A plant-hire firm rents floor-laying machines to small concreting crews. Its customers still strike off hall and warehouse floors by hand, because ride-on screeds are too heavy and too dear for them. The firm wants a walk-behind, self-propelled laser screed that one person can run. It should strike off and vibrate fresh concrete to a rotating laser's plane in one pass, and leave no wheel marks.

Hirers are untrained and careless. They drive into ruts, hose the machine down and unplug leads on site. Damaged units must be back in hire within a day.

The machine runs on a 48 V battery, like the rest of the fleet. It takes the firm's laser receivers, which clamp to a 40 mm round mast and use 24 V and CAN. The emergency stop follows ISO 13850.

The maker is a sheet-metal and welding shop with lathes and small mills. It has no machine that can bore a welded frame, and at most €20,000 for tooling. Volume is 200 a year. The works cost should stay near €9,000, for a selling price of about €15,000.

| Need | Target or limit |
|---|---|
| Strip width | at least 1.8 m |
| Concrete layer | 50 to 200 mm |
| Floor flatness | 3 mm under a 2 m straightedge |
| Concrete's drag on the head | 800 N |
| Travel speed | at least 0.5 m/s |
| One wheel in a rut | 100 mm deep |
| Running time | 5 h at 780 W average |
| Lorry bed | 3.5 x 2.25 m |
| Mass | at most 370 kg, liftable by crane |
| Hand force, moving it off the concrete | at most 200 N |
| Lorry shocks, strapped, head down | 3 g |
| Protection | IP65 |
| Frame life | 2,000 working hours |

# The design

**What the floor asks**

The blade drags 800 N. I plan on a 300 kg machine and allow 15% of its weight for rolling on a soft sub-base, about 440 N. The wheels must then push 1,240 N. A wheel in a 100 mm rut, on an 800 mm track, tips the chassis by 7.2 degrees, and the head must not follow.

**1. Two wheels, with the plate as the third support**

A four-wheel carriage would stand by itself. It needs a second pair of wheels, at about 15 kg each with hub and shaft, and it scrubs the sub-base when it turns. Two driven wheels steer by their difference in speed, and the vibrating plate floats on the concrete as the third foot. The machine travels tail first and tows its 2,000 mm head, which covers wheel tracks 890 mm wide overall. Below, "front" and "ahead" mean toward the head.

**2. Wheel drives**

- Each 610 mm wheel needs 1,240 x 0.305 / 2 = 189 N m. The gearbox is rated at 260 N m.
- A 3,000 rpm motor through 160:1 gives 18.75 rpm, or 0.60 m/s.
- At 75% efficiency the motor gives 189 / (160 x 0.75) = 1.6 N m of its 2.4.
- The wheel's middle stands 81 mm outside the outer bearing's. Half the weight, 1,470 N, bends the 35 mm C45 shaft with 119 N m, or 28 MPa.
- A seal behind a slurry lip on the hub guards the bearings.

**3. Letting the chassis tip under a level head**

A 50 mm shaft lets the head roll 10 degrees each way. Plain bearings would need two bores in line after welding, which this shop can't cut. Self-aligning flange bearings bolt to laser-cut bulkheads and take up the error.

With the head raised, about 75 kg hangs 1.23 m ahead of the front bearing, and 14 kg of arm and top link about 0.75 m. That is 1,010 N m on 12,270 mm³, or 82 MPa in S355.

A raised head must not flop, so a conical bolt first draws it level and locks it.

**4. Keeping the plate flat from 50 to 200 mm**

On a single arm of 1,107 mm, a change of 150 mm in height pitches the head by 7.8 degrees. One edge of a 290 mm plate would then lift by 39 mm. A top link within 2 degrees of parallel with the arm's pins keeps the head in line with the body, and the lift holds it level by a tilt sensor.

- The lift actuator works on levers of 192 to 212 mm. Head and arm ask about 875 N m, so 4.6 kN at the worst end, against 6 kN rated.
- The top link is a turnbuckle. Eight turns at 3.75 mm change its length by 30 mm, which trims the head's pitch by about 5 degrees.

**5. Blade to the laser, each side alone**

One actuator for the whole blade can't correct crossfall. Each side therefore has its own receiver, 1 kN actuator and pair of 100 mm links, with 50 mm of travel up and down. At 30 mm/s a 3 mm error is gone in 0.1 s, or 50 mm of travel at 0.5 m/s.

With the sides 100 mm apart in height, the blade spans about 4 mm less between its pins, 1,180 mm apart. A slot at the far pin takes that up.

**6. Shaking the concrete and not the frame**

The vibrator gives 2.3 kN at 50 Hz. It is bolted to two stiffeners on the plate's ribs. Four soft rubber mounts of 65 N/mm carry the head frame at about 12 Hz. A rigid frame would feel 1 / ((50/12)² - 1), or 6%, of the movement. The real frame flexes, so its cross tubes have 5 mm walls, for the sake of their welds to the A-frame.

The head frame is aluminium. A kilogram there costs 9.81 x 1,390 / 1,500, or 9 N, at the handlebar.

**7. The battery as counterweight**

The centre of mass lies an estimated 82 mm ahead of the axle, which takes 300 x 9.81 x 82 / 1,500 = 161 N at the bar. With the 40 kg battery over the axle it would take about 360 N. So the battery stands against the tail, on a tray that slides out backwards.

**8. Leads that hirers unplug**

- Every actuator, sensor and lamp has a keyed plug at the unit, and the vibrator's lead parts at a coupler on the arm, so the head comes off with the cabinet shut.
- Cabinet and console have gaskets, and slit inserts seal round finished leads.
- The stop button has two channels. One drops the contactor and relays. The other cuts the supply to the drivers' safe-torque-off inputs and to the wheel brakes, which then close.
- A hand lever without a latch frees both brakes, so that a dead machine can be pushed or winched.

**Making 200 a year at €9,000**

- Chassis: sawn 40 x 40 x 3 tube and laser-cut plate, welded in jigs. No casting patterns or press tools.
- Shell, cabinet and console: laser-cut, folded sheet of 1.5 and 1.9 mm.
- Plate and blade: two aluminium extrusions. Their dies are the main tooling. Sections welded up from strip would distort over 2 m.
- A-frame legs: 5052 aluminium, which folds at an 8 mm radius; the flat plates are 6061.
- Pivots: mostly shoulder screws in bought bushes. Most pin holes are reamed in line after welding.
- Bought: gearboxes, motors, actuators, vibrator, bearings and sensors.

**Assembly and service**

1. Weld and paint chassis, carrier, arm and head frame.
2. Fit roll bearings, carrier and lock, then gear motors, axles and belly pan.
3. Slide in the battery and fit the wired cabinet.
4. Pin on arm, lift actuator and top link.
5. Build the head on its plate, with blade and masts, and pin it on.
6. Fit the leads, console panel, handlebar controls, tail panel, shell, lid and wheels.

For a battery change, the tail panel drops off the console's arms and two screws and two plugs free the tray.

**Check against the brief**

| Target | Verdict |
|---|---|
| Strip 1.8 m | Met: 2.0 m |
| Layer 50 to 200 mm | Met by size on flat ground: the head reaches down to about 20 mm, and the axle plates stand 222 mm up. Whether the 22 mm left covers the tyres' squash and concrete heaped above grade is to be tested |
| Flatness 3 mm | To be tested |
| Drag 800 N | Met for wheel torque: 189 of 260 N m; the grip it needs, nearly 0.5 with rolling resistance, is to be tested |
| Speed 0.5 m/s | Met: 0.60 m/s |
| Rut 100 mm | Met for roll, 7.2 of 10 degrees; missed on layers over about 140 mm, where an axle plate dips into the concrete. Clearing 200 mm takes an axle 60 mm higher, plus what the tyres squash, so wheels of over 730 mm and a lift that reaches lower: will the firm accept 100 mm ruts on layers up to 140 mm only? |
| 5 h at 780 W | Missed by a minute: the vibrator stops at 10% charge, after 4,320 x 0.9 / 780 = 4.98 h. It must stop at 5%, which isn't in the model yet: that gives 5.26 h with a new battery and leaves 216 Wh for driving out. To be tested with a worn battery, since one that has lost 5% of its capacity is back at 5 h |
| Lorry bed | Met: 3.14 x 2.01 m at the longest |
| Mass 370 kg | Met by estimate: 300 kg planned, up to 330 by the sum of the pieces; slung from a 700 kg eye and two holes in the console arms |
| Hand force 200 N | 161 N at 300 kg, 177 N at 330 kg, with the drives working; to be tested. Missed for a dead machine on a soft sub-base, where rolling alone asks 440 N: will the firm have it winched off? |
| 3 g on the lorry | Met for the battery's tail cross tube: 40 x 9.81 x 3 = 1,180 N in the middle of 517 mm bends it with 152 N m, under 40 of 235 MPa. Tray stops and mast posts are to be worked out, the rest to be tested |
| IP65 | To be tested on cabinet and console |
| 2,000 h | To be tested: cross-tube welds at an estimated 8.5 MPa range against 14 allowed; 15 MPa if the vibrator ran with the head raised, which would miss. The control board must therefore run the vibrator only while the roll lock's end switch reports the bolt drawn, so a raised plate can't be shaken clean; that interlock isn't in the model yet |
| ISO 13850 | To be tested; the red button still needs a yellow ground, which the model lacks |
| Fleet's battery voltage and receivers | Met: 48 V battery, 40 mm masts, 24 V and CAN at each receiver's plug |
| Back in hire within a day | To be tested; plugs at the units and bolted or pinned assemblies serve it |
| Tooling €20,000 | Not costed; two extrusion dies and the welding jigs |
| Cost €9,000 | Not costed; served by cut, folded and welded pieces, self-aligning bearings and bought drives |

Weak spots:

- The lift arm's knee has the least margin: an estimated 304 of 355 MPa with full steering torque against a held head. How often its welds can bear that must be worked out before release.
- The blade just touches the arm if the lift, both blade actuators and the turnbuckle all stand at one end. This stays open: the control board must limit the blade's travel there.
- The locked head can still roll about 0.3 degrees each way.

The firm's answers on ruts and winching, and the sum for the knee's welds, hold up the release. The model that follows still has the 610 mm wheels, without the higher axle or the lower-reaching lift that 200 mm layers would need over such ruts.

design.py (build123d, millimetres) builds the pieces and their assembly, and ends with product, the parts list, where each made piece names the folder of its shop programs. Its other words: bodies: what moves as one, the first standing still; joins: how the copies of a body hold; joints: a tree, each at 0 in the pose drawn; stops: copies that meet at the end of a range; loops: pins that close a linkage; couples: gears, screws, belts and cables; rolls: how it runs on the floor; cables: drawn only; order: each copy with the way it comes from, and how far; show: about six seconds of the product at work; along: threaded on before the wire is fixed; yearly: how many are made in a year; spec: the ratings, loads, sizes and flows of such a product; drives: what moves each axis; tools: tool points with their payload. Part 1 of 5:

FILE: design.py
"""Two-wheeled laser concrete screed. x runs from the head to the tail, which is the way it travels at work; the axle is at x = 0."""

import math

from build123d import *


# Stock
SKIN, SHEET, STRAP = 1.52, 1.9, 3.04  # steel sheet
THIN, PLATE, THICK, HEAVY, SLAB = 4.76, 6.35, 7.94, 9.53, 19.05  # plate
FOLD_R, PLATE_FOLD_R = 2, 8  # inside bend radii
TUBE, TUBE_WALL, TUBE_R = 40, 3, 5  # chassis tube
VENT_D = 4  # lets the air out of a tube that is welded shut
CLEAR = {3: 3.4, 4: 4.5, 5: 5.5, 6: 6.6, 8: 9, 10: 11, 12: 13.5, 16: 17.5, 20: 21}  # screw holes
TAP_DRILL = {6: 5, 8: 6.8, 10: 8.5, 12: 10.2, 16: 14}
SIDES = (-1, 1)  # near, far

# Wheels and their drives
TYRE_D, TYRE_W, RIM_D, RIM_W = 610, 90, 432, 47  # 90/100-17 on a 1.85 x 17 rim
KNOB_ROWS, KNOB_H, SPOKES = 36, 12, 6
TRACK, AXLE_Z = 800, TYRE_D / 2
WHEEL_PCD, HUB_SPIGOT, DISC_T = 110, 60, 5
CRADLE_Y, CRADLE_X, CRADLE_LOW = 215, 120, 222  # inner faces, half length and lower edge of the axle plates
SPREADER_Z, PAN_SCREW_Y = 260, 170
PILOT_D, PILOT_H, AXLE_PCD = 110, 3.5, 130  # 120 frame gearbox face
HOUSING_D, HOUSING_L, HOUSING_FLANGE_D, HOUSING_FLANGE_T, HOUSING_BORE = 88, 122, 155, 12, 65
BEARING_BORE, BEARING_D, BEARING_W, BEARING_Z = 35, 72, 17, (4, 88)  # 6207
SHAFT_SEAT, HOUSING_SEAT, SLIP = BEARING_BORE + 0.01, BEARING_D - 0.02, 0.03  # k5 and N7; play of the shaft in hub and gearbox
SEAL_BORE, SEAL_D, SEAL_W, SEAL_Z, LEAD_IN_D, LEAD_IN_L = 50, 80, 8, 113, 46, 6  # DIN 3760 seal, and the cone that leads its lip onto the collar
STUB_END, WAIST_D = -90, 34.5  # the wheel shaft's end in the gearbox; its relief between the bearings
HUB_Z, HUB_L, HUB_D, HUB_FLANGE_D, HUB_FLANGE_T, HUB_LIP, HUB_LIP_BORE = 126, 70, 96, 140, 12, 12, 90
HUB_FACE = 172  # where the wheel disc seats
KEY_W, KEY_H, KEYWAY_DEEP, KEYWAY_TOP = 10, 8, 5, BEARING_BORE / 2 + 3.3  # DIN 6885 on a 35 shaft
HUB_KEY_L, HUB_KEY_Z, STUB_KEY_L, STUB_KEY_Z = 63, 160, 80, -48
NUT_THREAD, NUT_THREAD_L, NUT_RELIEF_D, NUT_RELIEF_L, END_WASHER_D = 20, 36, 16.4, 5, 54
GEAR_RATIO, GEAR_INPUT_Z, MOTOR_FACE, MOTOR_SIDE, MOTOR_PCD = 160, -152, 70, 80, 90
MOTOR_L, BRAKE_D, BRAKE_L, ENCODER_L = 115, 72, 35, 25
RELEASE_L, ANCHOR_H, ADJUSTER_H = 55, 22, 14  # each brake's release lever, and the anchor of its Bowden cable

# Body
NOSE_X, NOSE_LOW, CREASE_Z, RIDGE_X, ROOF_Z = -375, 480, 670, -175, 850
TAIL_X, HALF_W, ROOF_HALF_W, SHOULDER_Z = 940, 300, 250, 812
SILL_X, SILL_Z, STEP_X, STEP_RUN, SKIRT_Z = -260, 435, 390, 40, 350
SLOT_W, SLOT_UP = 120, 140  # the linkage's slot, and how far it runs up the slope
PANEL_GAP = 1.5  # on each side, between shell and chassis and between lid and shell
INNER_HALF_W = HALF_W - PANEL_GAP
LID_FLANGE_Z, LID_GAP, LID_RIB_X, LID_RIB_H, LID_FOOT_Y = 794, 2.7, (150, 500, 845), 25, (262, 290)
LID_HOOK_Y, LID_HOOK_OVER, LID_POST_Y, LID_POST_D, LID_TAP_L, LID_DRILL_L = 225, 15, 200, 16, 16, 20  # the lid hooks in at the front, and is screwed to two posts at the tail
VENT_X, VENT_Z, VENT_HOLE, VENT_PITCH_X, VENT_PITCH_Z, VENT_COLUMNS, VENT_ROWS = 490, 402, 20, 28, 34, 15, 9
LAMP_X, LAMP_Y, LAMP_Z, LAMP_UP, LAMP_LEAD_UP, LAMP_LEAD_HOLE = -270, 180, 848, 140, 172, 12.3
LAMP_W, LAMP_H, LAMP_DEEP = 90, 78, 34
EYE_BOSS_D, EYE_BOSS_H, EYE_NOTCH_W, EYE_NOTCH_L = 36, 38, 68, 60
HANDLE_X, HANDLE_SPAN, HANDLE_H = 860, 120, 36
SLOPE = math.degrees(math.atan2(ROOF_Z - CREASE_Z, RIDGE_X - NOSE_X))
SLOPE_L = math.hypot(ROOF_Z - CREASE_Z, RIDGE_X - NOSE_X)

# Chassis
FRONT_X, MID_X, REAR_X = -195, 450, TAIL_X - TUBE / 2  # posts
FRONT_RAIL_Z, REAR_RAIL_Z, TOP_RAIL_Z = 460, 372, 770
RAIL_Y, POST_TOP = INNER_HALF_W - TUBE / 2, TOP_RAIL_Z - TUBE / 2
CROSS_X = CRADLE_X + TUBE / 2
TOP_SCREW_X, FRONT_SCREW_X, REAR_SCREW_X, TAIL_SCREW_Z = (-50, 420, 890), (-150, 330), (500, 870), (410, 610)
TAIL_LEAD_Z, TAIL_NOTCH_W, FINGER_HOLE = 816, 16, 70
BOWDEN_Y, BOWDEN_HOLE, BOWDEN_NOTCH_W = 110, 25, 8  # the brake cables' way through the tail
GUIDE_X, GUIDE_Y, GUIDE_Z, GUIDE_EDGE = FRONT_X + TUBE / 2, (-169, -116), 722, 32  # the grommets that carry the leads to the head

# Battery: hard against the tail, where it balances the head
BATTERY_X, BATTERY, BATTERY_FOOT, STUD_X, STUD_Y, STUD_L = 770, (260, 460, 290), (326, 280, 3), 150, 120, 16
BATTERY_GRIP_Y, BATTERY_GRIP_H, BREAKER_Z, BATTERY_PLUG_AT, BATTERY_PLUG = 190, 36, 600, (70, 65), (90, 46, 22)
BATTERY_DATA_AT = (70, 20)  # the CAN socket of its management board
TRAY_L, TRAY_LIP, TRAY_R, TRAY_SCREW_Y, RUNNER_Y, HOOK_OVER = 336, 30, 3, 60, 180, 15
TRAY_Z = REAR_RAIL_Z + TUBE / 2

# Cabinet: seal-welded, with a gasket under its lid and a slit rubber insert round every lead
CABINET_X, CABINET, RETURN, RETURN_HOLE, CABINET_EAR = 317, (206, 500, 150), 22, 13, (180, 580)
CABINET_MOUNT_X, CABINET_MOUNT_H, CABINET_SCREW_Y = 72, 20, (-225, -75, 75, 225)
CABINET_Z = FRONT_RAIL_Z + TUBE / 2 + CABINET_MOUNT_H
GASKET_T, GASKET_GAP, GASKET_HOLE = 3, 2, 9  # the lids seat on their clinch nuts, which leaves the sponge two thirds of its thickness
GROMMET_D, LEAD_GROMMET_D, ENTRY_D, ENTRY_HOLE, ENTRY_Z, SIGNAL_Z = 40, 12, 40, 40.5, 114, 46
WALL_ENTRIES = {"near wheel": (-1, -220, ENTRY_Z), "far wheel": (-1, 220, ENTRY_Z), "actuator": (-1, -165, ENTRY_Z), "head": (-1, -110, ENTRY_Z),
                "signal": (1, -143, SIGNAL_Z), "plus": (1, 4, ENTRY_Z), "minus": (1, 125, ENTRY_Z)}  # front or rear wall, y, z
PIERCED = {  # the leads through each insert, as (across, up, diameter)
    "wheel": {"power": (0, 5, 10), "encoder": (10, -4, 5)},
    "actuator": {"vibrator": (7, 4, 7), "lift": (0, -7, 8), "near blade": (-7, 4, 6)},
    "head": {"far blade": (0, 0, 6), "near lamp": (4, 8, 4), "far lamp": (-4, 8, 4), "tilt": (-9, 0, 4), "lock": (9, 0, 5), "near receiver": (-4, -8, 3.5), "far receiver": (4, -8, 3.5)},
    "signal": {"display": (-10, 0, 4), "bar": (-2, 7, 6), "near joystick": (-5, -7, 4), "far joystick": (3, -7, 4), "first stop": (10, -2, 4), "second stop": (8, 6, 4)},
    "plus": {"battery": (0, 4, 9), "charge plus": (-9, -6, 5), "battery data": (8, -6, 4)},
    "minus": {"battery": (0, -4, 9), "charge minus": (-8, 7, 5), "key": (8, 7, 4)},
    "console": {"near joystick": (-8, -8, 4), "key": (-11, 0, 4), "charge plus": (-8, 8, 5), "display": (0, 11, 4), "charge minus": (8, 8, 5), "first stop": (11, 0, 4), "far joystick": (8, -8, 4), "second stop": (0, -11, 4)},
}
FAN_Y, FAN_Z, FAN_SPACER = -75, 100, 15  # it stirs the air inside, so that the walls carry the heat away
DRIVERS, CONVERTER, CONTACTOR, FUSE = ((0, -220), (0, 220), (0, -176)), (0, 170), (-42, 24), (40, 32)  # on the cabinet's floor
PRECHARGE, BUS_BLOCK, BRANCH_X = (-44, 90), (38, 110), (-8, 4, 16)
UNIT_SCREW = {"driver": (60, 0), "converter": (60, 0), "contactor": (22, 0), "fuse": (0, 30), "precharge": (26, 0), "block": (30, 0)}  # half the span of each unit's two screws
BOARD_Y, BOARD, BOARD_HOLES, BOARD_FUSE, BOARD_PEG, STANDOFF_H = -82, (160, 136, 2.4), (150, 126), (17, -55), (-60.8, -44.6), 10
BOARD_PLUGS = {"lift": (-69, -39), "near blade": (-69, -13), "far blade": (-69, 13), "lock": (-69, 39), "near receiver": (-26, 59), "far receiver": (-12, 59), "tilt": (2, 59), "lamps": (16, 59), "contactor": (48, 59),
               "fan": (72, 48), "stop": (72, 31), "joysticks": (71, 11), "bar": (71, -10), "display": (71, -28), "near drivers": (63, -59), "far driver": (48, -59), "supply": (31, -60), "battery": (30, 59)}
DRIVER_PLUGS, BUNDLE_Y = (-50, 0, 50), (-145, -116)  # motor, signals, supply; where the two bundles for the head pass the bulkheads
COIL_R, COIL_PITCH, SLACK_PITCH, BRANCH_AT = 9, 26, 10, 290  # the receivers' coiled leads, stretched and hanging slack; where the leads leave the top link

# Console
CONSOLE_X, CONSOLE_Z, CONSOLE_L, CONSOLE_H = 985, 820, 230, 96
CONSOLE_HALF_W = INNER_HALF_W - TUBE - PLATE
CONSOLE_ARM_Z, CONSOLE_SCREW_Y, SOCKET_DEEP, SLING_HOLE, SLING_X = 640, (-210, -70, 70, 210), 32, 25, 1250
DISPLAY_X, DISPLAY_BEZEL, DISPLAY_BODY, DISPLAY_SCREWS = 1140, (100, 200, 10), (76, 170, 30), (60, 186)
HANDLEBAR_X, HANDLEBAR_Z, HANDLEBAR_D, HANDLEBAR_WALL, HANDLEBAR_L, GRIP_L = 1500, 875, 25, 2.5, 840, 110
POD_Y, POD_W, POD_LEAD_DROP = 268, 38, 24  # the control pods beside the grips, and their leads' way through the arms
BELLY_W, BELLY_H, BELLY_DEEP, BELLY_CAP, BELLY_SCREW = 90, 64, 40, 22, 20  # the switch between them
LEVER_Y, LEVER_W, LEVER_CAP, LEVER_OUT, LEVER_BARREL, BOWDEN_GAP = 95, 22, 18, 38, 18, 10  # the brakes' release lever, and its two cable adjusters
JUNCTION_Y, JUNCTION, JUNCTION_SCREW, JUNCTION_PORT_H = -130, (120, 50, 30), 50, 16  # the handlebar's junction box, behind the console
JUNCTION_PORTS = {"near pod": -42, "belly": -14, "release": 14, "far pod": 42}
STICK_X, STICK_Y, STICK_HOLE, STICK_SCREW, BUTTON_Y, BUTTON_HOLE = 1032, 175, 30, 24, 80, 22.3

# Roll carrier
ROLL_Z, ROLL_RANGE, ROLL_D, ROLL_HOLE = 600, 10, 50, 66
UNIT_FLANGE, UNIT_BOLTS, UNIT_HOLE, UNIT_H, UNIT_MIDDLE = (197, 115, 16), 157, 19, 40, 22  # UCFL210 self-aligning flange bearing
UNIT_BALL, UNIT_OUTER_W, UNIT_RING_D, UNIT_RING_Z = 90, 24, 62.5, (3, 54.6)  # its insert
GRUB_D, GRUB_L, GRUB_Z, GRUB_TURNS = 10, 8, 45.6, (30, 150)  # the insert's two grub screws
BULKHEAD_W, BULKHEAD_TOP = 200, 735
CARRIER_X, CARRIER_GAP, DIAPHRAGM_X, CARRIER_TOP = -143, 84.3, -190, 135
ROLL_SHAFT_X, ROLL_SHAFT_L = DIAPHRAGM_X - 5, 377
STOP_X, STOP_Y, STOP_H, WING = -140, 118, 20, 140
STOP_Z = FRONT_RAIL_Z + TUBE / 2 + HEAVY
LOCK_Z, LOCK_D, LOCK_STROKE, LOCK_SHUT, LOCK_GUIDE_D, LOCK_GUIDE_L, LOCK_GUIDE_X = 690, 40, 50, 150, 50, 75, -126
LOCK_BOLT_D, LOCK_PIN_D, LOCK_PIN_L = LOCK_D - 0.4, 6, 36  # the bolt's play lets guide and seat shrink under their welds; ISO 8752 pin
LOCK_SOCKET, LOCK_SOCKET_D, LOCK_CONE, LOCK_TIP_D = (-15, 12), 20.5, 30, 6  # socket's mouth and floor from the bolt's cross hole; half the cone's angle, and its tip
LOCK_SEAT_X, LOCK_SEAT, LOCK_FLOAT, LOCK_LEAD_IN = -131, 62, 4, 3  # the seat's mouth, which catches the tip at 12.8 degrees of roll; its side
LUG_H, LUG_BASE = 32, 44
LOCK_X, LOCK_FLANGE_T, LOCK_SCREW_Y = CRADLE_X - THICK, 10, 36  # the actuator's flange on the rear bulkhead

# Lift linkage. Inside the nose the arm is cranked down to a low pin, so that from pin to pin it lies within 2 degrees of parallel with the top link.
# The head therefore pitches with the body, and with the plate on the slab the lift holds it level on layers of 30 to 250.
LIFT_PIVOT, TOP_PIVOT, RAM_PIVOT = (-295, 285), (-290, 644), (-205, 490)
ARM_L, ARM_SLOPE, ARM_TUBE, ARM_OVER, LUG_AT = 1130, 5.5, 50, 32, 847  # lengths run from the head's pin
DOUBLER_AT, DOUBLER_H, KNEE_AT, LEG_R, LEG_KNEE = 790, 40, 1000, 30, (-345, 495)
LEG_GAP, LEG_WEB_X, LEG_WEB_Z = ARM_TUBE + 2 * PLATE, 20, (315, 400)
ARM_HUB_HOLE, ARM_HUB_BORE = 91 / 64 * 25.4, 22  # an inch drill
ARM_HUB_D = ARM_HUB_HOLE - 0.04
ARM_PIN, ARM_BUSH_D, ARM_BUSH_L, ARM_BUSH_FLANGE = 20, 23, 16.5, 1.5  # ISO 3547 bushes; each seat is chamfered by one wall, for the bend under the flange
HEAD_PIVOT, APEX = (-1390, 450), (-1393, 777)
LIFT_STROKE, LIFT_SHUT, EYE_REACH, LIFT_MOTOR_L, RAM_BOSS_D = 60, 300, 22, 125, 28
SLEEVE_AT, SLEEVE_L, SLEEVE_D, TOP_ROD_D, TOP_STUD_L = 140, 300, 25, 18, 145
SLEEVE_TAP_L, SLEEVE_DRILL_L, ROD_RELIEF_D, ROD_RELIEF_L, CLIP_GROOVE = 57, 65, 9.4, 4, {20: 19, 35: 33, 50: 47}
LEFT_THREAD, LEFT_THREAD_L, LEFT_RELIEF_D, LEFT_RELIEF_L, LEFT_ENGAGED, LEFT_NUT_H = 16, 65, 13, 5, 38, 8  # the turnbuckle's left-hand thread, on the rod
TOMMY_D, TOMMY_AT = 8, 90  # for the bar that turns the sleeve
TOP_THREAD, TOP_THREAD_L, JAM_NUT_H, BALL_W, SPACER_D, SPACER_BORE, WASHER_T = 12, 38, 6, 16, 22, 12.5, 2.5
APEX_GAP, BOLT_HOLE = BALL_W + 2 * WASHER_T, 12.2
ROD_TIES, SLEEVE_TIE, ARM_TIES, COUPLER_AT, TIE_ROOM = (520, 740, 960), 330, (360, 560, 760), 170, 13  # from the apex, and from the head's pin
ARM_WAY = (math.cos(math.radians(ARM_SLOPE)), math.sin(math.radians(ARM_SLOPE)))
LUG_DROP = ARM_TUBE / 2 + LUG_H
LUG_PIVOT = (HEAD_PIVOT[0] + LUG_AT * ARM_WAY[0] + LUG_DROP * ARM_WAY[1], HEAD_PIVOT[1] + LUG_AT * ARM_WAY[1] - LUG_DROP * ARM_WAY[0])
TOP_L, RAM_L = math.dist(APEX, TOP_PIVOT), math.dist(LUG_PIVOT, RAM_PIVOT)
TOP_ROD_AT = SLEEVE_AT + SLEEVE_L - LEFT_ENGAGED
TOP_ROD_L = round(TOP_L) - 30 - TOP_ROD_AT

# Head
HEAD_W, LAYER = 2000, 150  # the plate floats on a layer of concrete in which the wheels stand
FLOAT_X, FLOAT_W, RIB_H, RIB_X = -1570, 290, 70, (-1497, -1391)  # the ribs' screws lie between the cross tubes, where a socket reaches them
FLOAT_TOP, FLOAT_MID = LAYER + RIB_H, sum(RIB_X) / 2
SADDLE, SADDLE_Y = (244, 50), 660
STIFFENER, STIFFENER_SCREW_Y, STIFFENER_TAP_L, STIFFENER_DRILL_L = (20, 1120, 40), (120, 260, 400, 540), 24, 29
MOUNT_X, MOUNT_D, MOUNT_H = 100, 40, 40  # 65 N/mm each: they carry the head at 12 Hz, well under the vibrator's 50, and hold the plate's pitch with 45 N m a degree
FOOT_STEM, FOOT_BAR = (116, 26), (244, 42)  # under the bracket, and so far inboard of its middle; over the mounts
FOOT_T = 12.7  # the mounts shake the foot at its welds
DRAIN_X, DRAIN_Z = (93, 159), (4, 40)  # the window in each end of the plate, through which the trough empties
FOOT_Z = FLOAT_TOP + HEAVY + MOUNT_H
VIBRATOR_D, VIBRATOR_WAIST, VIBRATOR_L, VIBRATOR_COVER_L, VIBRATOR_H = 96, 82, 110, 38, 65
VIBRATOR_FEET, VIBRATOR_FOOT_T = (RIB_X[1] - RIB_X[0], 62), 12
VIBRATOR_Z = FLOAT_TOP + STIFFENER[2] + VIBRATOR_H
BAR_X, BAR_Z, BAR_D, BAR_L = (-1535, -1352), 290, 42, 1240  # the two cross tubes
BAR_WALL = 5  # the vibrator bends them at their welds to the A-frame
BAR_HOLE = BAR_D + 0.3  # they pass through the plates of tower and brackets, and are welded to each
BRACKET_Y, GAP, BRACKET_TOP = 590, 27.5, 646  # GAP: between twin plates
TOWER_GAP, TOWER_LOW, KNEE_Z, EAR_Z, EAR_R = 290, 259, 490, 735, 35  # the A-frame
ARCH_X, ARCH_H = (-1522, -1365), 16  # its legs clear the plate's stiffeners by 10
TOWER_KNEE_X, TOWER_BACK_X, WEB_X, WEB_Z, WEB_H = (-1472, -1335), -1316, -1330, 368, 85
LINK_X, LINK_Z, LINK_L, LINK_R, LINK_W = -1308, (332, 237), 100, 14, 24.5
PIN, BUSH_D, BUSH_CHAMFER = 12, 14, 1  # ISO 7379 shoulder screws in ISO 3547 flanged composite bushes
HANGER_X = LINK_X + LINK_L
JACK_X, JACK_TOP, JACK_LOW, JACK_STROKE, JACK_SHUT = -1220, 627, 372, 100, 205  # the blade actuators
KINGPIN_X, SWIVEL_Z, SWIVEL_W, SWIVEL_H, SHELF_GAP, SHELF_L = -1160, 272, 25, 45, 47.5, 50
BLADE_X, BLADE_H, BLADE_T, BLADE_BOX_H, BLADE_WALL = -1071, 155, 39.6, 70, 4
BLADE_PIN, BLADE_PIN_L, BLADE_FLOAT, FLOAT_OUT = 16, 50, 7, 2  # the far pin has a slot, set a little outward, since a tilted blade spans less
BLADE_BUSH_D, BLADE_BUSH_L, BLADE_BUSH_HOLE, THRUST_D, BLADE_BUSH_FLANGE = 30, 45, 30.1, 44, 4
DISC_SPRING, DISC_SPRING_FREE = (31.5, 16.3, 0.8), 1.85  # DIN 2093 C; the pin's head presses it to 1.2, with 600 N
WING_L = 120
CRUSH_D, CRUSH_HOLE, CRUSH_L = 15.875, 16, BLADE_T - BLADE_WALL  # sleeves that carry the mast bolts' force through the hollow blade
MAST_X, MAST_Y, MAST_Z, MAST_D, MAST_WALL = -1260, 785, 251, 40, 2
MAST_L, RECEIVER_Z, RECEIVER_X, MAST_STUB_H = 1850, 1700, 70, 60
POST_OFF, POST_TUBE, MAST_POST_H, MAST_BASE, MAST_BOLT_Y = 50, 30, 255, (96, 64), 33
CLAMP_W, CLAMP_GAP, CLAMP_CAP, CLAMP_SCREW_Y, SENSOR_Z = 68, 2, 28, 27, 665
CLAMP_TAP_L, CLAMP_DRILL_L, CLAMP_FIXING_X = 14, 17, (-20, 20)
POST_Y = MAST_Y - POST_OFF
CLAMP_Z = MAST_Z + MAST_POST_H + HEAVY

# Sections of the folded pieces: the outer face as (x, z), with the metal to the left of it
NOSE_SECTION = [(RIDGE_X - NOSE_X, ROOF_Z - CREASE_Z), (0, 0), (0, NOSE_LOW - CREASE_Z)]
LID_SECTION = [(s * y, z - ROOF_Z) for s in (1, -1) for y, z in ((INNER_HALF_W, LID_FLANGE_Z), (INNER_HALF_W, SHOULDER_Z), (ROOF_HALF_W, ROOF_Z))[::s]]
PAN_HALF, PAN_H = CRADLE_X + SHEET + 2.5, FRONT_RAIL_Z - SPREADER_Z
PAN_SECTION = [(-PAN_HALF, PAN_H), (-PAN_HALF, 0), (PAN_HALF, 0), (PAN_HALF, PAN_H)]
TRAY_HALF = BATTERY[1] / 2 + STRAP + TRAY_R + 0.5
TRAY_SECTION = [(-TRAY_HALF, TRAY_LIP), (-TRAY_HALF, 0), (TRAY_HALF, 0), (TRAY_HALF, TRAY_LIP)]
CABINET_SECTION, CONSOLE_SECTION = ([(s * x, z) for s in (-1, 1) for x, z in ((wide / 2 - RETURN, high), (wide / 2, high), (wide / 2, 0))[::-s]] for wide, high in ((CABINET[0], CABINET[2]), (CONSOLE_L, CONSOLE_H)))
TOWER_SECTION = [(y + PLATE, z - BAR_Z) for y, z in ((TOWER_GAP / 2, TOWER_LOW), (TOWER_GAP / 2, KNEE_Z), (APEX_GAP / 2, EAR_Z), (APEX_GAP / 2, APEX[1] + EAR_R))]
FAR_TOWER_SECTION = [(-y, z) for y, z in TOWER_SECTION[::-1]]

# Sections of the two aluminium extrusions, as (x, z) from the plate's trailing edge and the blade's back
FLOAT_SOLE = [(0, 0), (250, 0), (FLOAT_W, 12), (FLOAT_W - 1, 15.5)]
RIB_EDGES = (52, 90, 162, 200)
FLOAT_SECTION = [*FLOAT_SOLE, (249, 4), (RIB_EDGES[3], RIB_H), (RIB_EDGES[2], RIB_H), (RIB_EDGES[2], 4), (RIB_EDGES[1], 4), (RIB_EDGES[1], RIB_H), (RIB_EDGES[0], RIB_H), (0, 6)]
RIB_WALL_Z, RIB_BOSS_Z = RIB_H - 4, RIB_H - 12  # each rib's top is thick only where it is tapped
FLOAT_VOIDS = [[(165, 4), (245, 4), (199, RIB_WALL_Z), (189, RIB_WALL_Z), (189, RIB_BOSS_Z), (165, RIB_BOSS_Z)], [(3, 4), (87, 4), (87, RIB_BOSS_Z), (63, RIB_BOSS_Z), (63, RIB_WALL_Z), (53, RIB_WALL_Z)]]
BLADE_SECTION = [(0, 0), (58, 0), (58, 2), (BLADE_T, 8), (BLADE_T, BLADE_H), (0, BLADE_H), (0, BLADE_H - BLADE_BOX_H), (BLADE_T - 5, BLADE_H - BLADE_BOX_H), (BLADE_T - 5, 6), (0, 6)]
BLADE_VOIDS = [[(x, z) for x, zs in ((BLADE_WALL, 1), (BLADE_T - BLADE_WALL, -1)) for z in (BLADE_H - BLADE_WALL, BLADE_H - BLADE_BOX_H + BLADE_WALL)[::zs]]]

# Standard parts
CAP_SCREW = {4: (7, 3), 6: (10, 5), 8: (13, 6), 10: (16, 8), 12: (18, 10)}  # ISO 4762: head, key
BUTTON_SCREW = {3: (5.7, 1.65, 2), 4: (7.6, 2.2, 2.5), 5: (9.5, 2.75, 3), 6: (10.5, 3.3, 4)}  # ISO 7380: head, height, key
HEXAGON = {4: (7, 3.2, 5), 6: (10, 5.2, 7), 8: (13, 6.8, 9.2), 10: (16, 8.4, 11.4), 12: (18, 10.8, 14.4), 16: (24, 14.8, 19.6), 20: (30, 18, 24)}  # across flats, nut, lock nut
HEX_HEAD = {8: 5.3, 10: 6.4, 12: 7.5, 16: 10}  # ISO 4017
SHOULDER = {12: (10, 16, 7.91, 3, 18, 8, 6), 16: (12, 18, 9.57, 4, 24, 10, 8), 20: (16, 22, 13.23, 4.8, 30, 14, 10)}  # ISO 7379: thread, its length, neck, its length, head, height, key
CLINCH_HOLE, STANDOFF_HOLE = 6.4, 4.2
RIVET_HOLE, RIVET_HEAD, RIVET_L, RIVET_THREAD_L = 9, 12, 13, 7.5  # M6 countersunk rivet nut, as set
PANEL_NUT_HOLE, PANEL_NUT_HEAD = 9.1, 13  # M6 flat-head rivet nut; its head is as high as the panels' gap
WEDGE_WASHER, WEDGE_T = (8.7, 16.6), 2.5  # DIN 25201-4 M8, wide
ROD_END_D, ROD_END_W, ROD_END_L, ROD_END_TAP_L, ROD_END_NECK, ROD_END_HEX, BALL_D = 30, 12, 50, 22, 17.5, (19, 6.5), 22.23  # ISO 12240-4, series K, M12
EYE_THREAD, EYE_STUD_L, LIFTING_EYE, EYE_COLLAR = 16, 27, (63, 35, 62), (35, 12)  # DIN 580 M16: outer, inner, height; diameter, height
BARREL_D, BEZEL_D, RING_NUT = 22, 30, (29, 6)  # IEC 60947-5-1, 22 mm panel units
MUSHROOM_D, MUSHROOM_H, MUSHROOM_TOP, BUTTON_BEZEL_H, BUTTON_BARREL_L, BUTTON_DEEP = 40, 19, 39, 11, 13, 47
KEY_LOCK_D, KEY_BEZEL_H, KEY_TOP, KEY_BARREL_L, KEY_DEEP, KEY_ON = 19, 9, 42, 16, 45, 45
FAN_S, FAN_T, FAN_PITCH, FAN_FLANGE, FAN_BORE, FAN_HUB, FAN_STRUT, FAN_BLADES = 80, 25, 71.5, 4, 76.4, 35, 3, 7
GUARD_WIRE, GUARD_RINGS = 1.6, (12, 28, 44, 60, 76)
KNOB_D, KNOB_TOP, KNOB_HUB, KNOB_INSERT, KNOB_STUD_L = 40, 26, (14, 13), (9, 15), 20  # DIN 6336
PLUG_HEAD, PLUG_DEEP = 5, 13
ENTRY_FLANGE, ENTRY_NECK, ENTRY_BORE, ENTRY_NUT = (48, 4), 10, 31, (50, 6)  # M40 x 1.5 gland; every plug passes its bore
INSERT_D, INSERT_Z, INSERT_FREE, ENTRY_CAP = 35, (2, 13), 12.5, (46, 5, 17)  # its slit insert, squeezed and free; its cap: across, from, to
CONNECTOR, SOCKET_H, SOCKET_NUT_H, PLUG_NUT_Z, BOOT_L = {12: (1, 15, 45), 16: (0.75, 20, 55), 23: (1, 27, 65)}, 10, 3, 3, 28  # keyed M12, M16 and M23 connectors: pitch, plug's diameter and length

UP, DOWN = (Align.CENTER, Align.CENTER, Align.MIN), (Align.CENTER, Align.CENTER, Align.MAX)
X, Y, Z = Vector(1, 0, 0), Vector(0, 1, 0), Vector(0, 0, 1)


# ---------------------------------------------------------------- Sketches and places


def outline(*corners):
    """A polygon through (x, y), or (x, y, r) for a round corner."""
    turn = sum(a[0] * b[1] - a[1] * b[0] for a, b in zip(corners, corners[1:] + corners[:1]))
    face = Face(Wire.make_polygon([(c[0], c[1], 0) for c in (corners if turn > 0 else corners[::-1])]))
    for c in corners:
        if len(c) > 2:
            face = face.fillet_2d(c[2], [face.vertices().sort_by_distance((c[0], c[1], 0))[0]])
    return face


def both_sides(*half):
    """The outline that these corners give with their mirror images across x = 0."""
    return outline(*half, *((-c[0], *c[1:]) for c in half[::-1] if c[0]))


def shifted(origin, *corners):
    return outline(*((c[0] - origin[0], c[1] - origin[1], *c[2:]) for c in corners))


def folded(section, t, r=FOLD_R):
    """The cut through a folded sheet, in the XZ plane."""
    points = [Vector(*p) for p in section]
    left = [Z.cross((b - a).normalized()) for a, b in zip(points, points[1:])]
    outer, inner = [section[0]], [tuple(points[0] + left[0] * t)[:2]]
    for p, a, b in zip(points[1:], left, left[1:]):
        q, inward = p + (a + b) * (t / (1 + a.dot(b))), a.cross(b).Z > 0
        outer.append((p.X, p.Y, r + t if inward else r))
        inner.append((q.X, q.Y, r if inward else r + t))
    return Plane.XZ * outline(*outer, section[-1], tuple(points[-1] + left[-1] * t)[:2], *inner[::-1])


def spun(*corners):
    """Half of a turned piece's section, as (diameter, z) or (diameter, z, chamfer), in the XZ plane."""
    points, ring = [], [Vector(c[0] / 2, c[1]) for c in corners]
    for k, (c, p) in enumerate(zip(corners, ring)):
        points += [p + (q - p).normalized() * c[2] for q in (ring[k - 1], ring[(k + 1) % len(ring)])] if len(c) > 2 else [p]
    return Plane.XZ * outline(*((p.X, p.Y) for p in points))


def at(point, way, across=None):
    """A place at point with its z along way."""
    return Plane(tuple(point), x_dir=across or (Y if abs(Vector(way).X) > 0.99 else X), z_dir=way).location


def upright(x, y, z, t):
    """For a plate of thickness t that is drawn in (x, z), with its middle at y."""
    return at((x, y + t / 2, z), -Y)


def aimed(start, end, y=0):
    """A place at start (x, z) with its z toward end, and its y along the hinge pins."""
    way = Vector(end[0] - start[0], 0, end[1] - start[1]).normalized()
    return at((start[0], y, start[1]), way, Y.cross(way))


def round_about(pcd, count=4, first=45):
    return [(pcd / 2 * math.cos(a), pcd / 2 * math.sin(a)) for a in (math.radians(first + k * 360 / count) for k in range(count))]


def corners_of(wide, deep):
    return [(i * wide / 2, k * deep / 2) for k in SIDES for i in SIDES]


def on_slope(up, y):
    """A place on the nose's slope, so far up from the crease; z points out of it."""
    way = Vector(math.cos(math.radians(SLOPE)), 0, math.sin(math.radians(SLOPE)))
    return at(Vector(NOSE_X, y, CREASE_Z) + way * up, way.cross(Y), way)


def on_arm(along, up=0):
    """The point (x, z) so far along the lift arm from the head's pin, and so far above its middle."""
    return HEAD_PIVOT[0] + along * ARM_WAY[0] - up * ARM_WAY[1], HEAD_PIVOT[1] + along * ARM_WAY[1] + up * ARM_WAY[0]


def flat_piece(shape, t, *holes):
    """A plate with holes, given as (diameter, [places])."""
    with BuildPart() as plate:
        extrude(shape, amount=t, dir=Z)
        for d, places in holes:
            with Locations(*((x, y, t) for x, y in places)):
                Hole(d / 2)
    return plate.part


def turned_piece(*corners):
    with BuildPart() as piece:
        revolve(spun(*corners), Axis.Z)
    return piece.part


def square_tube(length, *holes, size=TUBE):
    """Tube along x. A hole is (x, the way its wall faces, diameter); those for flush rivet nuts are countersunk."""
    with BuildPart() as tube:
        with BuildSketch(Plane.YZ):
            RectangleRounded(size, size, TUBE_R)
            RectangleRounded(size - 2 * TUBE_WALL, size - 2 * TUBE_WALL, TUBE_R - TUBE_WALL, mode=Mode.SUBTRACT)
        extrude(amount=length / 2, both=True)
        for x, way, d in holes:
            with Locations(at(X * x + way * (size / 2), way)):
                if d == RIVET_HOLE:
                    CounterSinkHole(d / 2, RIVET_HEAD / 2, TUBE_WALL + 1, 90)
                else:
                    Cylinder(d / 2, 2 * TUBE_WALL + 2, mode=Mode.SUBTRACT)
    return tube.part


def round_tube(d, wall, length):
    with BuildPart() as tube:
        Cylinder(d / 2, length, align=UP)
        Hole(d / 2 - wall)
    return tube.part


# ---------------------------------------------------------------- Chassis

FRONT_RAIL_X, REAR_RAIL_X, TOP_RAIL_X = (FRONT_X + MID_X) / 2, (MID_X + REAR_X) / 2, (FRONT_X + REAR_X) / 2
FRONT_POST_L, POST_L = POST_TOP - FRONT_RAIL_Z + TUBE / 2, POST_TOP - REAR_RAIL_Z + TUBE / 2


def make_front_rail():
    panel = [(x - FRONT_RAIL_X, Y * s, PANEL_NUT_HOLE) for x in FRONT_SCREW_X for s in SIDES]
    return square_tube(MID_X - FRONT_X - TUBE, *panel, *((CABINET_X + s * CABINET_MOUNT_X - FRONT_RAIL_X, Z, RIVET_HOLE) for s in SIDES))


def make_rear_rail():
    return square_tube(REAR_X - MID_X - TUBE, *((x - REAR_RAIL_X, -Y, PANEL_NUT_HOLE) for x in REAR_SCREW_X))


def make_top_rail():
    return square_tube(REAR_X - FRONT_X + TUBE, *((x - TOP_RAIL_X, -Y, PANEL_NUT_HOLE) for x in TOP_SCREW_X))


def make_front_post():
    return square_tube(FRONT_POST_L)


def make_mid_post():
    return square_tube(POST_L)


def make_rear_post():
    return square_tube(POST_L, *((z - POST_TOP + POST_L / 2, Z, RIVET_HOLE) for z in TAIL_SCREW_Z))


def make_axle_cross_tube():
    return square_tube(2 * RAIL_Y - TUBE, (0, -Z, VENT_D))


def make_battery_cross_tube():
    """The rear one takes the tray's screws; the front one lies with its holes down, as vents."""
    return square_tube(2 * RAIL_Y - TUBE, *((s * TRAY_SCREW_Y, Z, RIVET_HOLE) for s in SIDES))


def make_battery_runner():
    return square_tube(REAR_X - MID_X - TUBE, (0, -Z, VENT_D))


def make_tray_stop():
    """The tray's front edge slides under its hook, and stops at x = 0."""
    under = STRAP + 0.5
    return flat_piece(outline((-30, 0), (0, 0), (0, under), (HOOK_OVER - 5, under), (HOOK_OVER, under + 2), (HOOK_OVER, 18, 4), (-30, 18, 8)), PLATE)


def make_top_cross_tube():
    return square_tube(2 * RAIL_Y - TUBE, (0, -Z, VENT_D))


def make_spreader():
    return square_tube(2 * CRADLE_Y, *((s * PAN_SCREW_Y, -Z, RIVET_HOLE) for s in SIDES))


def make_axle_plate():
    shape = both_sides((CRADLE_X, CRADLE_LOW - AXLE_Z, 12), (CRADLE_X, FRONT_RAIL_Z + TUBE / 2 - AXLE_Z))
    return flat_piece(shape, THICK, (PILOT_D, [(0, 0)]), (CLEAR[8], round_about(AXLE_PCD)), (8, round_about(AXLE_PCD, first=0)), (70, [(s * 55, 125) for s in SIDES]))


def make_bulkhead():
    shape = both_sides((BULKHEAD_W / 2, FRONT_RAIL_Z - TUBE / 2 - ROLL_Z, 5), (BULKHEAD_W / 2, 28, 30), (35, BULKHEAD_TOP - ROLL_Z, 15))
    return flat_piece(shape, THICK, (ROLL_HOLE, [(0, 0)]), (CLEAR[16], [(s * UNIT_BOLTS / 2, 0) for s in SIDES]), (LOCK_GUIDE_D + 0.3, [(0, LOCK_Z - ROLL_Z)]), (CLEAR[6], [(s * LOCK_SCREW_Y, LOCK_Z - ROLL_Z) for s in SIDES]))


def make_stop_pad():
    return flat_piece(both_sides((16, -22, 4), (16, 22, 4)), HEAVY, (8, [(0, 0)]))


def make_lug():
    return flat_piece(both_sides((LUG_BASE / 2, -LUG_H), (16, 16, 15)), PLATE, (PIN, [(0, 0)]))


def make_lock_guide():
    return turned_piece((LOCK_D, 0, 0.5), (LOCK_GUIDE_D, 0, 0.5), (LOCK_GUIDE_D, LOCK_GUIDE_L, 0.5), (LOCK_D, LOCK_GUIDE_L, 0.5))


def make_eye_boss():
    return turned_piece((EYE_THREAD, 0), (EYE_BOSS_D, 0, 1), (EYE_BOSS_D, EYE_BOSS_H, 0.5), (EYE_THREAD, EYE_BOSS_H))


def make_lid_post():
    high = ROOF_Z - SKIN - TOP_RAIL_Z - TUBE / 2
    with BuildPart() as post:
        revolve(spun((0, 0), (LID_POST_D, 0, 1), (LID_POST_D, high, 0.5), (0, high)), Axis.Z)
        with Locations((0, 0, high)):
            Hole(3, LID_TAP_L)
            Hole(TAP_DRILL[6] / 2, LID_DRILL_L)
    return post.part


def make_lead_guide():
    left, right, top = GUIDE_Y[0] - GUIDE_EDGE, GUIDE_Y[1] + GUIDE_EDGE, TOP_RAIL_Z + TUBE / 2 - TUBE_R - GUIDE_Z
    return flat_piece(outline((left, -GUIDE_EDGE, 20), (right, -GUIDE_EDGE, 20), (right, top), (left, top)), SHEET, (GROMMET_D, [(y, 0) for y in GUIDE_Y]))


def make_belly_pan():
    with BuildPart() as pan:
        extrude(folded(PAN_SECTION, SHEET), amount=CRADLE_Y - 1, both=True)
        with Locations(*corners_of(2 * CRADLE_X - TUBE, 2 * PAN_SCREW_Y)):
            Hole(CLEAR[6] / 2)
        Hole(6)  # drain
    return pan.part


def make_battery_tray():
    """A drawer; its y runs toward the head."""
    with BuildPart() as tray:
        extrude(folded(TRAY_SECTION, STRAP, TRAY_R), amount=TRAY_L / 2, both=True)
        with GridLocations(2 * STUD_Y, 2 * STUD_X, 2, 2):
            Hole(3)  # clinch studs
        with Locations(*((s * TRAY_SCREW_Y, BATTERY_X - REAR_X) for s in SIDES)):
            Hole(CLEAR[6] / 2)
    return tray.part


# ---------------------------------------------------------------- Covers


def make_side_panel():
    front, inset = NOSE_X + SKIN, SKIN * math.tan(math.radians(45 - SLOPE / 2))
    shoulder = front + (SHOULDER_Z - CREASE_Z + inset) / math.tan(math.radians(SLOPE))
    shape = shifted((0, SKIRT_Z), (front, NOSE_LOW), (SILL_X, SILL_Z, 20), (STEP_X, SILL_Z, 20), (STEP_X + STEP_RUN, SKIRT_Z, 10), (TAIL_X + 2, SKIRT_Z, 4), (TAIL_X + 2, SHOULDER_Z), (shoulder, SHOULDER_Z), (front, CREASE_Z - inset, 3))
    vent = [(VENT_X + i * VENT_PITCH_X, VENT_Z - SKIRT_Z + (k + i % 2 / 2) * VENT_PITCH_Z) for i in range(VENT_COLUMNS) for k in range(VENT_ROWS - i % 2)]
    return flat_piece(shape, SKIN, (VENT_HOLE, vent), (CLEAR[6], [(x, z - SKIRT_Z) for x, z in PANEL_SCREWS]))


PANEL_SCREWS = [(x, z) for xs, z in ((FRONT_SCREW_X, FRONT_RAIL_Z), (REAR_SCREW_X, REAR_RAIL_Z), (TOP_SCREW_X, TOP_RAIL_Z)) for x in xs]


def make_nose():
    slope, half = Plane(Pos(-NOSE_X, 0, -CREASE_Z) * on_slope(0, 0)), HALF_W + SKIN
    shoulder = (SHOULDER_Z - CREASE_Z) / math.sin(math.radians(SLOPE))
    with BuildPart() as nose:
        extrude(folded(NOSE_SECTION, SKIN), amount=half, both=True)
        with BuildSketch(slope):
            add(outline((-10, -SLOT_W / 2), (SLOT_UP, -SLOT_W / 2, 15), (SLOT_UP, SLOT_W / 2, 15), (-10, SLOT_W / 2)))  # the linkage's slot
            with Locations((SLOPE_L, 0)):
                SlotOverall(2 * EYE_NOTCH_L, EYE_NOTCH_W)
            for s in SIDES:
                add(outline((shoulder, s * half), (SLOPE_L, s * ROOF_HALF_W), (SLOPE_L + 5, s * (half + 5))))
                with Locations((LAMP_UP, s * LAMP_Y)):
                    Circle(CLEAR[8] / 2)
                with Locations((LAMP_LEAD_UP, s * LAMP_Y)):
                    Circle(LAMP_LEAD_HOLE / 2)
        extrude(amount=5, both=True, mode=Mode.SUBTRACT)
        Box(10, SLOT_W, 2 * (CREASE_Z - NOSE_LOW), align=DOWN, mode=Mode.SUBTRACT)
    return nose.part


def make_lid():
    """Its y runs toward the tail, from the ridge."""
    drop, run = ROOF_Z - SHOULDER_Z, INNER_HALF_W - ROOF_HALF_W
    wide = math.hypot(drop, run)
    front = LID_GAP - drop * (wide - 3) / wide / math.tan(math.radians(SLOPE))
    with BuildPart() as lid:
        extrude(Pos(0, front, 0) * folded(LID_SECTION, SKIN), amount=TAIL_X + 2 - RIDGE_X - front, dir=Y)
        with Locations((0, LID_GAP, 0)):
            Box(2 * ROOF_HALF_W, 100, 10, align=(Align.CENTER, Align.MAX, Align.CENTER), mode=Mode.SUBTRACT)
        for s in SIDES:  # the shoulders follow the nose's slope
            shoulder = Plane((s * ROOF_HALF_W, 0, 0), x_dir=(run, 0, -s * drop), z_dir=(s * drop, 0, run))
            extrude(shoulder * outline((-s * 3, LID_GAP), (s * 2, LID_GAP), (s * (wide - 3), front), (s * (wide - 3), front - 5), (-s * 3, front - 5)), amount=5, both=True, mode=Mode.SUBTRACT)
        with Locations(*((s * LID_POST_Y, REAR_X - RIDGE_X) for s in SIDES)):
            Hole(CLEAR[6] / 2)
        with Locations(*((s * HANDLE_SPAN / 2, HANDLE_X - RIDGE_X) for s in SIDES)):
            Hole(CLEAR[6] / 2)
    return lid.part


def make_lid_rib():
    """Its feet stand on the top rails, and keep the lid's flanges above them."""
    (inner, outer), foot, edge = LID_FOOT_Y, TOP_RAIL_Z + TUBE / 2 - ROOF_Z + SKIN, ROOF_HALF_W - 1
    drop = (outer - edge) * (ROOF_Z - SHOULDER_Z) / (INNER_HALF_W - ROOF_HALF_W)
    return flat_piece(both_sides((edge - 10, -LID_RIB_H, 10), (inner, foot, 2), (outer, foot, 2), (outer, -drop, 3), (edge, 0, 3)), STRAP)


def make_lid_hook():
    """Its finger slides under the front cross tube, whose rear face is x = 0."""
    under = POST_TOP - 0.5 - ROOF_Z + SKIN
    return flat_piece(outline((10, 0), (85, 0), (30, under - 20, 12), (-LID_HOOK_OVER, under - 20, 4), (-LID_HOOK_OVER, under - 3), (6 - LID_HOOK_OVER, under), (3, under, 1.5)), STRAP)

def make_tail_panel():
    """Its slots are open at the top, so that it drops off the console's arms and leads when the battery is changed. A finger reaches the battery's breaker through the large hole."""
    edge, slot, top = INNER_HALF_W - SKIN - PANEL_GAP, CONSOLE_HALF_W - 1, ROOF_Z - 3
    half = [(INNER_HALF_W, SKIRT_Z, 4), (INNER_HALF_W, LID_FLANGE_Z - 6), (edge, LID_FLANGE_Z - 2), (edge, SHOULDER_Z - 2), (slot + PLATE + 2, ROOF_Z - 11), (slot + PLATE + 2, CONSOLE_ARM_Z - 2, 2), (slot, CONSOLE_ARM_Z - 2, 2), (slot, top, 2)]
    shape = both_sides(*((y, z - SKIRT_Z, *r) for y, z, *r in half))
    ways = (0, GROMMET_D, TAIL_NOTCH_W), (BOWDEN_Y, BOWDEN_HOLE, BOWDEN_NOTCH_W)
    for y, _, notch in ways:
        shape -= Pos(y, -SKIRT_Z) * both_sides((notch / 2, TAIL_LEAD_Z), (notch / 2, ROOF_Z))
    return flat_piece(shape, SKIN, (CLEAR[6], [(s * RAIL_Y, z - SKIRT_Z) for s in SIDES for z in TAIL_SCREW_Z]), *((d, [(y, TAIL_LEAD_Z - SKIRT_Z)]) for y, d, _ in ways), (FINGER_HOLE, [(0, BREAKER_Z - SKIRT_Z)]))


# ---------------------------------------------------------------- Console and cabinet


def make_console_arm():
    """The sling's rear legs hook into the two arms; its front leg takes the lifting eye."""
    top, back, end = CONSOLE_Z + CONSOLE_H, CONSOLE_X + CONSOLE_L, HANDLEBAR_X + 26
    shape = shifted((REAR_X, CONSOLE_ARM_Z), (REAR_X - TUBE / 2, CONSOLE_ARM_Z, 4), (TAIL_X + 12, CONSOLE_ARM_Z, 15), (CONSOLE_X + 45, CONSOLE_Z - 6, 30), (back + 20, CONSOLE_Z - 6, 20), (end, HANDLEBAR_Z - 40, 20), (end, HANDLEBAR_Z + 22, 20),
                    (back + 20, top, 20), (CONSOLE_X - 6, top, 4), (TAIL_X + 8, POST_TOP, 5), (REAR_X - TUBE / 2, POST_TOP))
    holes = (HANDLEBAR_D + 0.4, HANDLEBAR_X, HANDLEBAR_Z), (LEAD_GROMMET_D, HANDLEBAR_X, HANDLEBAR_Z - POD_LEAD_DROP), (SLING_HOLE, SLING_X, HANDLEBAR_Z)
    return flat_piece(shape, PLATE, *((d, [(x - REAR_X, z - CONSOLE_ARM_Z)]) for d, x, z in holes))


def lid_screws(wide, ys):
    return [(s * (wide / 2 - RETURN_HOLE), y) for s in SIDES for y in ys]


def gasket(wide, long, rim, screws):
    """A sponge frame on the return flanges; rim: its width at the two ends."""
    shape = both_sides((wide / 2 - FOLD_R - SHEET, -long / 2, 3), (wide / 2 - FOLD_R - SHEET, long / 2, 3)) - both_sides((wide / 2 - RETURN, rim - long / 2), (wide / 2 - RETURN, long / 2 - rim))
    return flat_piece(shape, GASKET_T, (GASKET_HOLE, screws))


def make_console_tray():
    with BuildPart() as tray:
        extrude(folded(CONSOLE_SECTION, SHEET), amount=CONSOLE_HALF_W, both=True)
        with Locations(*((x, y, CONSOLE_H) for x, y in lid_screws(CONSOLE_L, CONSOLE_SCREW_Y))):
            Hole(CLINCH_HOLE / 2, 5)
        with Locations((0, 0, 5)):
            Hole(ENTRY_HOLE / 2, 10)
        with Locations(at((CONSOLE_L / 2, 0, CONSOLE_H / 2), X)):  # for the charging socket
            Hole(BUTTON_HOLE / 2, 5)
        with Locations(*(at((CONSOLE_L / 2, JUNCTION_Y + s * JUNCTION_SCREW, CONSOLE_H / 2), X) for s in SIDES)):  # for the junction box
            Hole(CLEAR[4] / 2, 5)
    return tray.part


CONSOLE_MID, CONSOLE_TOP = CONSOLE_X + CONSOLE_L / 2, CONSOLE_Z + CONSOLE_H + GASKET_GAP + SHEET
STICK_SCREWS = [(STICK_X, s * STICK_Y + k * STICK_SCREW) for s in SIDES for k in SIDES]


def make_console_gasket():
    return gasket(CONSOLE_L, 2 * (CONSOLE_HALF_W + PLATE), PLATE, lid_screws(CONSOLE_L, CONSOLE_SCREW_Y))


def make_console_panel():
    half, x, display = CONSOLE_HALF_W + PLATE, STICK_X - CONSOLE_MID, DISPLAY_X - CONSOLE_MID
    shape = both_sides((CONSOLE_L / 2, -half, 3), (CONSOLE_L / 2, half, 3))
    shape -= Pos(x, -BUTTON_Y) * both_sides((1.7, 0), (1.7, 13))  # notch for the key switch's lug
    shape -= Pos(display, 0) * both_sides(*((DISPLAY_BODY[0] / 2 + 0.5, s * (DISPLAY_BODY[1] / 2 + 0.5), 3) for s in SIDES))
    return flat_piece(shape, SHEET, (CLEAR[5], lid_screws(CONSOLE_L, CONSOLE_SCREW_Y)), (STICK_HOLE, [(x, s * STICK_Y) for s in SIDES]), (BUTTON_HOLE, [(x, s * BUTTON_Y) for s in SIDES]),
                      (CLEAR[4], [*((x, y) for _, y in STICK_SCREWS), *((display + u, y) for u, y in corners_of(*DISPLAY_SCREWS))]))


def make_handlebar():
    return round_tube(HANDLEBAR_D, HANDLEBAR_WALL, HANDLEBAR_L)


UNITS = [*(("driver", p) for p in DRIVERS), ("converter", CONVERTER), ("contactor", CONTACTOR), ("fuse", FUSE), ("precharge", PRECHARGE), ("block", BUS_BLOCK)]
UNIT_SCREWS = [(x + s * UNIT_SCREW[kind][0], y + s * UNIT_SCREW[kind][1]) for kind, (x, y) in UNITS for s in SIDES]
BOARD_SCREWS = [(x, y + BOARD_Y) for x, y in corners_of(*BOARD_HOLES)]
CABINET_MOUNTS = corners_of(2 * CABINET_MOUNT_X, 2 * RAIL_Y)
CABINET_SCREWS = [*lid_screws(CABINET[0], CABINET_SCREW_Y), *((0, s * (CABINET[1] / 2 - RETURN_HOLE)) for s in SIDES)]
WALL_SEATS = {name: at((s * CABINET[0] / 2, y, z), X * s, Y * s) for name, (s, y, z) in WALL_ENTRIES.items()}


def make_cabinet():
    """Its floor runs on at both ends, so that the mounts' studs stay outside."""
    wide, long, high = CABINET
    with BuildPart() as cabinet:
        extrude(folded(CABINET_SECTION, SHEET), amount=long / 2, both=True)
        with BuildSketch():
            RectangleRounded(*CABINET_EAR, 8)
        extrude(amount=SHEET)
        for d, places, z in ((CLEAR[4], UNIT_SCREWS, 3), (STANDOFF_HOLE, BOARD_SCREWS, 3), (CLEAR[6], CABINET_MOUNTS, 3), (CLINCH_HOLE, lid_screws(wide, CABINET_SCREW_Y), high)):
            with Locations(*((x, y, z) for x, y in places)):
                Hole(d / 2, 5)
        with Locations(*WALL_SEATS.values()):
            Hole(ENTRY_HOLE / 2, 5)
        with Locations(at((wide / 2, FAN_Y, FAN_Z), X)), GridLocations(FAN_PITCH, FAN_PITCH, 2, 2):
            Hole(CLEAR[4] / 2, 5)
    return cabinet.part


def make_cabinet_end():
    wide, _, high = CABINET
    return flat_piece(both_sides((wide / 2 - SHEET, SHEET, FOLD_R + 0.5), (wide / 2 - SHEET, high - SHEET, FOLD_R + 0.5)), SHEET)


def make_cabinet_ledge():
    """Closes the rim between the return flanges; y = 0 is its outer edge."""
    half = CABINET[0] / 2 - RETURN
    return flat_piece(both_sides((half, 0), (half, RETURN)), SHEET, (CLINCH_HOLE, [(0, RETURN_HOLE)]))


def make_cabinet_gasket():
    return gasket(*CABINET[:2], RETURN, CABINET_SCREWS)


def make_cabinet_lid():
    """It lifts out between the top rails."""
    wide, long, _ = CABINET
    return flat_piece(both_sides((wide / 2, -long / 2, 4), (wide / 2, long / 2, 4)), SHEET, (CLEAR[5], CABINET_SCREWS))


def make_control_board():
    wide, deep, t = BOARD
    return flat_piece(both_sides((wide / 2, -deep / 2), (wide / 2, deep / 2)), t, (3.2, corners_of(*BOARD_HOLES)), (2.4, [BOARD_FUSE]), (1.8, [BOARD_PEG]))  # screws; the pegs of the fuse holder and the lift's socket


# ---------------------------------------------------------------- Axle: z runs outward from the axle plate's outer face

COLLAR_Z, SHAFT_STEP = BEARING_Z[1] + BEARING_W, HUB_Z + HUB_L - 2


def make_axle_housing():
    inner, outer = BEARING_Z[0] + BEARING_W, BEARING_Z[1]
    with BuildPart() as housing:
        revolve(spun((HOUSING_SEAT, -PILOT_H, 1), (PILOT_D - 0.06, -PILOT_H, 0.5), (PILOT_D - 0.06, 0), (HOUSING_FLANGE_D, 0, 0.5), (HOUSING_FLANGE_D, HOUSING_FLANGE_T, 1), (HOUSING_D, HOUSING_FLANGE_T, 4), (HOUSING_D, HOUSING_L, 1),
                     (SEAL_D, HOUSING_L, 1), (SEAL_D, SEAL_Z), (HOUSING_SEAT, SEAL_Z, 1), (HOUSING_SEAT, outer), (HOUSING_BORE, outer), (HOUSING_BORE, inner), (HOUSING_SEAT, inner)), Axis.Z)
        with PolarLocations(AXLE_PCD / 2, 8):
            Hole(CLEAR[8] / 2)
    return housing.part


def threaded_end(z):
    """The M20 end of a shaft, with its relief, from the shoulder at z."""
    return (NUT_RELIEF_D, z), (NUT_RELIEF_D, z + NUT_RELIEF_L), (NUT_THREAD, z + NUT_RELIEF_L), (NUT_THREAD, z + NUT_THREAD_L, 1.5), (0, z + NUT_THREAD_L)


KEYS = (HUB_KEY_Z, HUB_KEY_L), (STUB_KEY_Z, STUB_KEY_L)


def make_wheel_shaft():
    clip, seat, inner, outer = BEARING_Z[0], BEARING_BORE - SLIP, BEARING_Z[0] + BEARING_W + 1, BEARING_Z[1] - 1
    with BuildPart() as shaft:
        revolve(spun((0, STUB_END), (seat, STUB_END, 1), (seat, clip - 1.6), (CLIP_GROOVE[BEARING_BORE], clip - 1.6), (CLIP_GROOVE[BEARING_BORE], clip), (SHAFT_SEAT, clip),  # DIN 471 groove
                     (SHAFT_SEAT, inner), (WAIST_D, inner + 2), (WAIST_D, outer - 2), (SHAFT_SEAT, outer), (SHAFT_SEAT, COLLAR_Z), (LEAD_IN_D, COLLAR_Z), (SEAL_BORE, COLLAR_Z + LEAD_IN_L), (SEAL_BORE, HUB_Z, 0.5),
                     (seat, HUB_Z), (seat, SHAFT_STEP, 1), *threaded_end(SHAFT_STEP)), Axis.Z)
        for z, long in KEYS:
            with BuildSketch(Plane((BEARING_BORE / 2 - KEYWAY_DEEP, 0, z), x_dir=Z, z_dir=X)):
                SlotOverall(long, KEY_W)
            extrude(amount=KEYWAY_DEEP, mode=Mode.SUBTRACT)
    return shaft.part


def make_wheel_hub():
    back, end = HUB_FACE - HUB_FLANGE_T - HUB_Z, HUB_FACE - HUB_Z
    with BuildPart() as hub:
        revolve(spun((BEARING_BORE, 0, 0.5), (HUB_LIP_BORE, 0), (HUB_LIP_BORE, -HUB_LIP, 0.5), (HUB_D, -HUB_LIP, 0.5), (HUB_D, back), (HUB_FLANGE_D, back, 1), (HUB_FLANGE_D, end, 1),  # the lip keeps slurry off the seal
                     (HUB_SPIGOT - 0.1, end), (HUB_SPIGOT - 0.1, HUB_L, 1), (BEARING_BORE, HUB_L, 0.5)), Axis.Z)
        Box(KEYWAY_TOP, KEY_W, 3 * HUB_L, align=(Align.MIN, Align.CENTER, Align.CENTER), mode=Mode.SUBTRACT)
        with Locations(*round_about(WHEEL_PCD)):
            Hole(6)
    return hub.part


def make_end_washer():
    return flat_piece(Face(Wire.make_circle(END_WASHER_D / 2)), PLATE, (CLEAR[20], [(0, 0)]))


# ---------------------------------------------------------------- Roll carrier

ROLL_CLIP = CRADLE_X + UNIT_RING_Z[1] - ROLL_SHAFT_X
LOCK_SLANT = 2 * math.tan(math.radians(LOCK_CONE))  # diameter a length
LOCK_NOSE = LOCK_X - LOCK_SHUT - LOCK_GUIDE_X  # drawn back, the tip is flush with the guide


def make_roll_shaft():
    """Of one diameter, h7, with no step where it bends; the circlip at its tail takes the blade's drag."""
    d, groove, clip = ROLL_D - 0.02, CLIP_GROOVE[ROLL_D], ROLL_CLIP
    return turned_piece((0, 0), (d, 0, 1), (d, clip), (groove, clip), (groove, clip + 2.15), (d, clip + 2.15), (d, ROLL_SHAFT_L, 1.5), (0, ROLL_SHAFT_L))  # DIN 471 groove


def make_carrier_back():
    """Each wing lands flat on its rubber stop at the end of the roll."""
    lean = math.radians(ROLL_RANGE)
    keel = (STOP_Z + STOP_H - ROLL_Z) / math.cos(lean)
    shape = both_sides((0, keel), (WING, keel + WING * math.tan(lean), 5), (WING, -35, 10), (58, -10, 20), (58, CARRIER_TOP, 20))
    shape -= Pos(0, LOCK_Z - ROLL_Z) * both_sides(*((LOCK_SEAT / 2 + 0.2, s * (LOCK_SEAT / 2 + 0.2), 10) for s in SIDES))
    return flat_piece(shape, HEAVY, (ROLL_D + 0.3, [(0, 0)]))
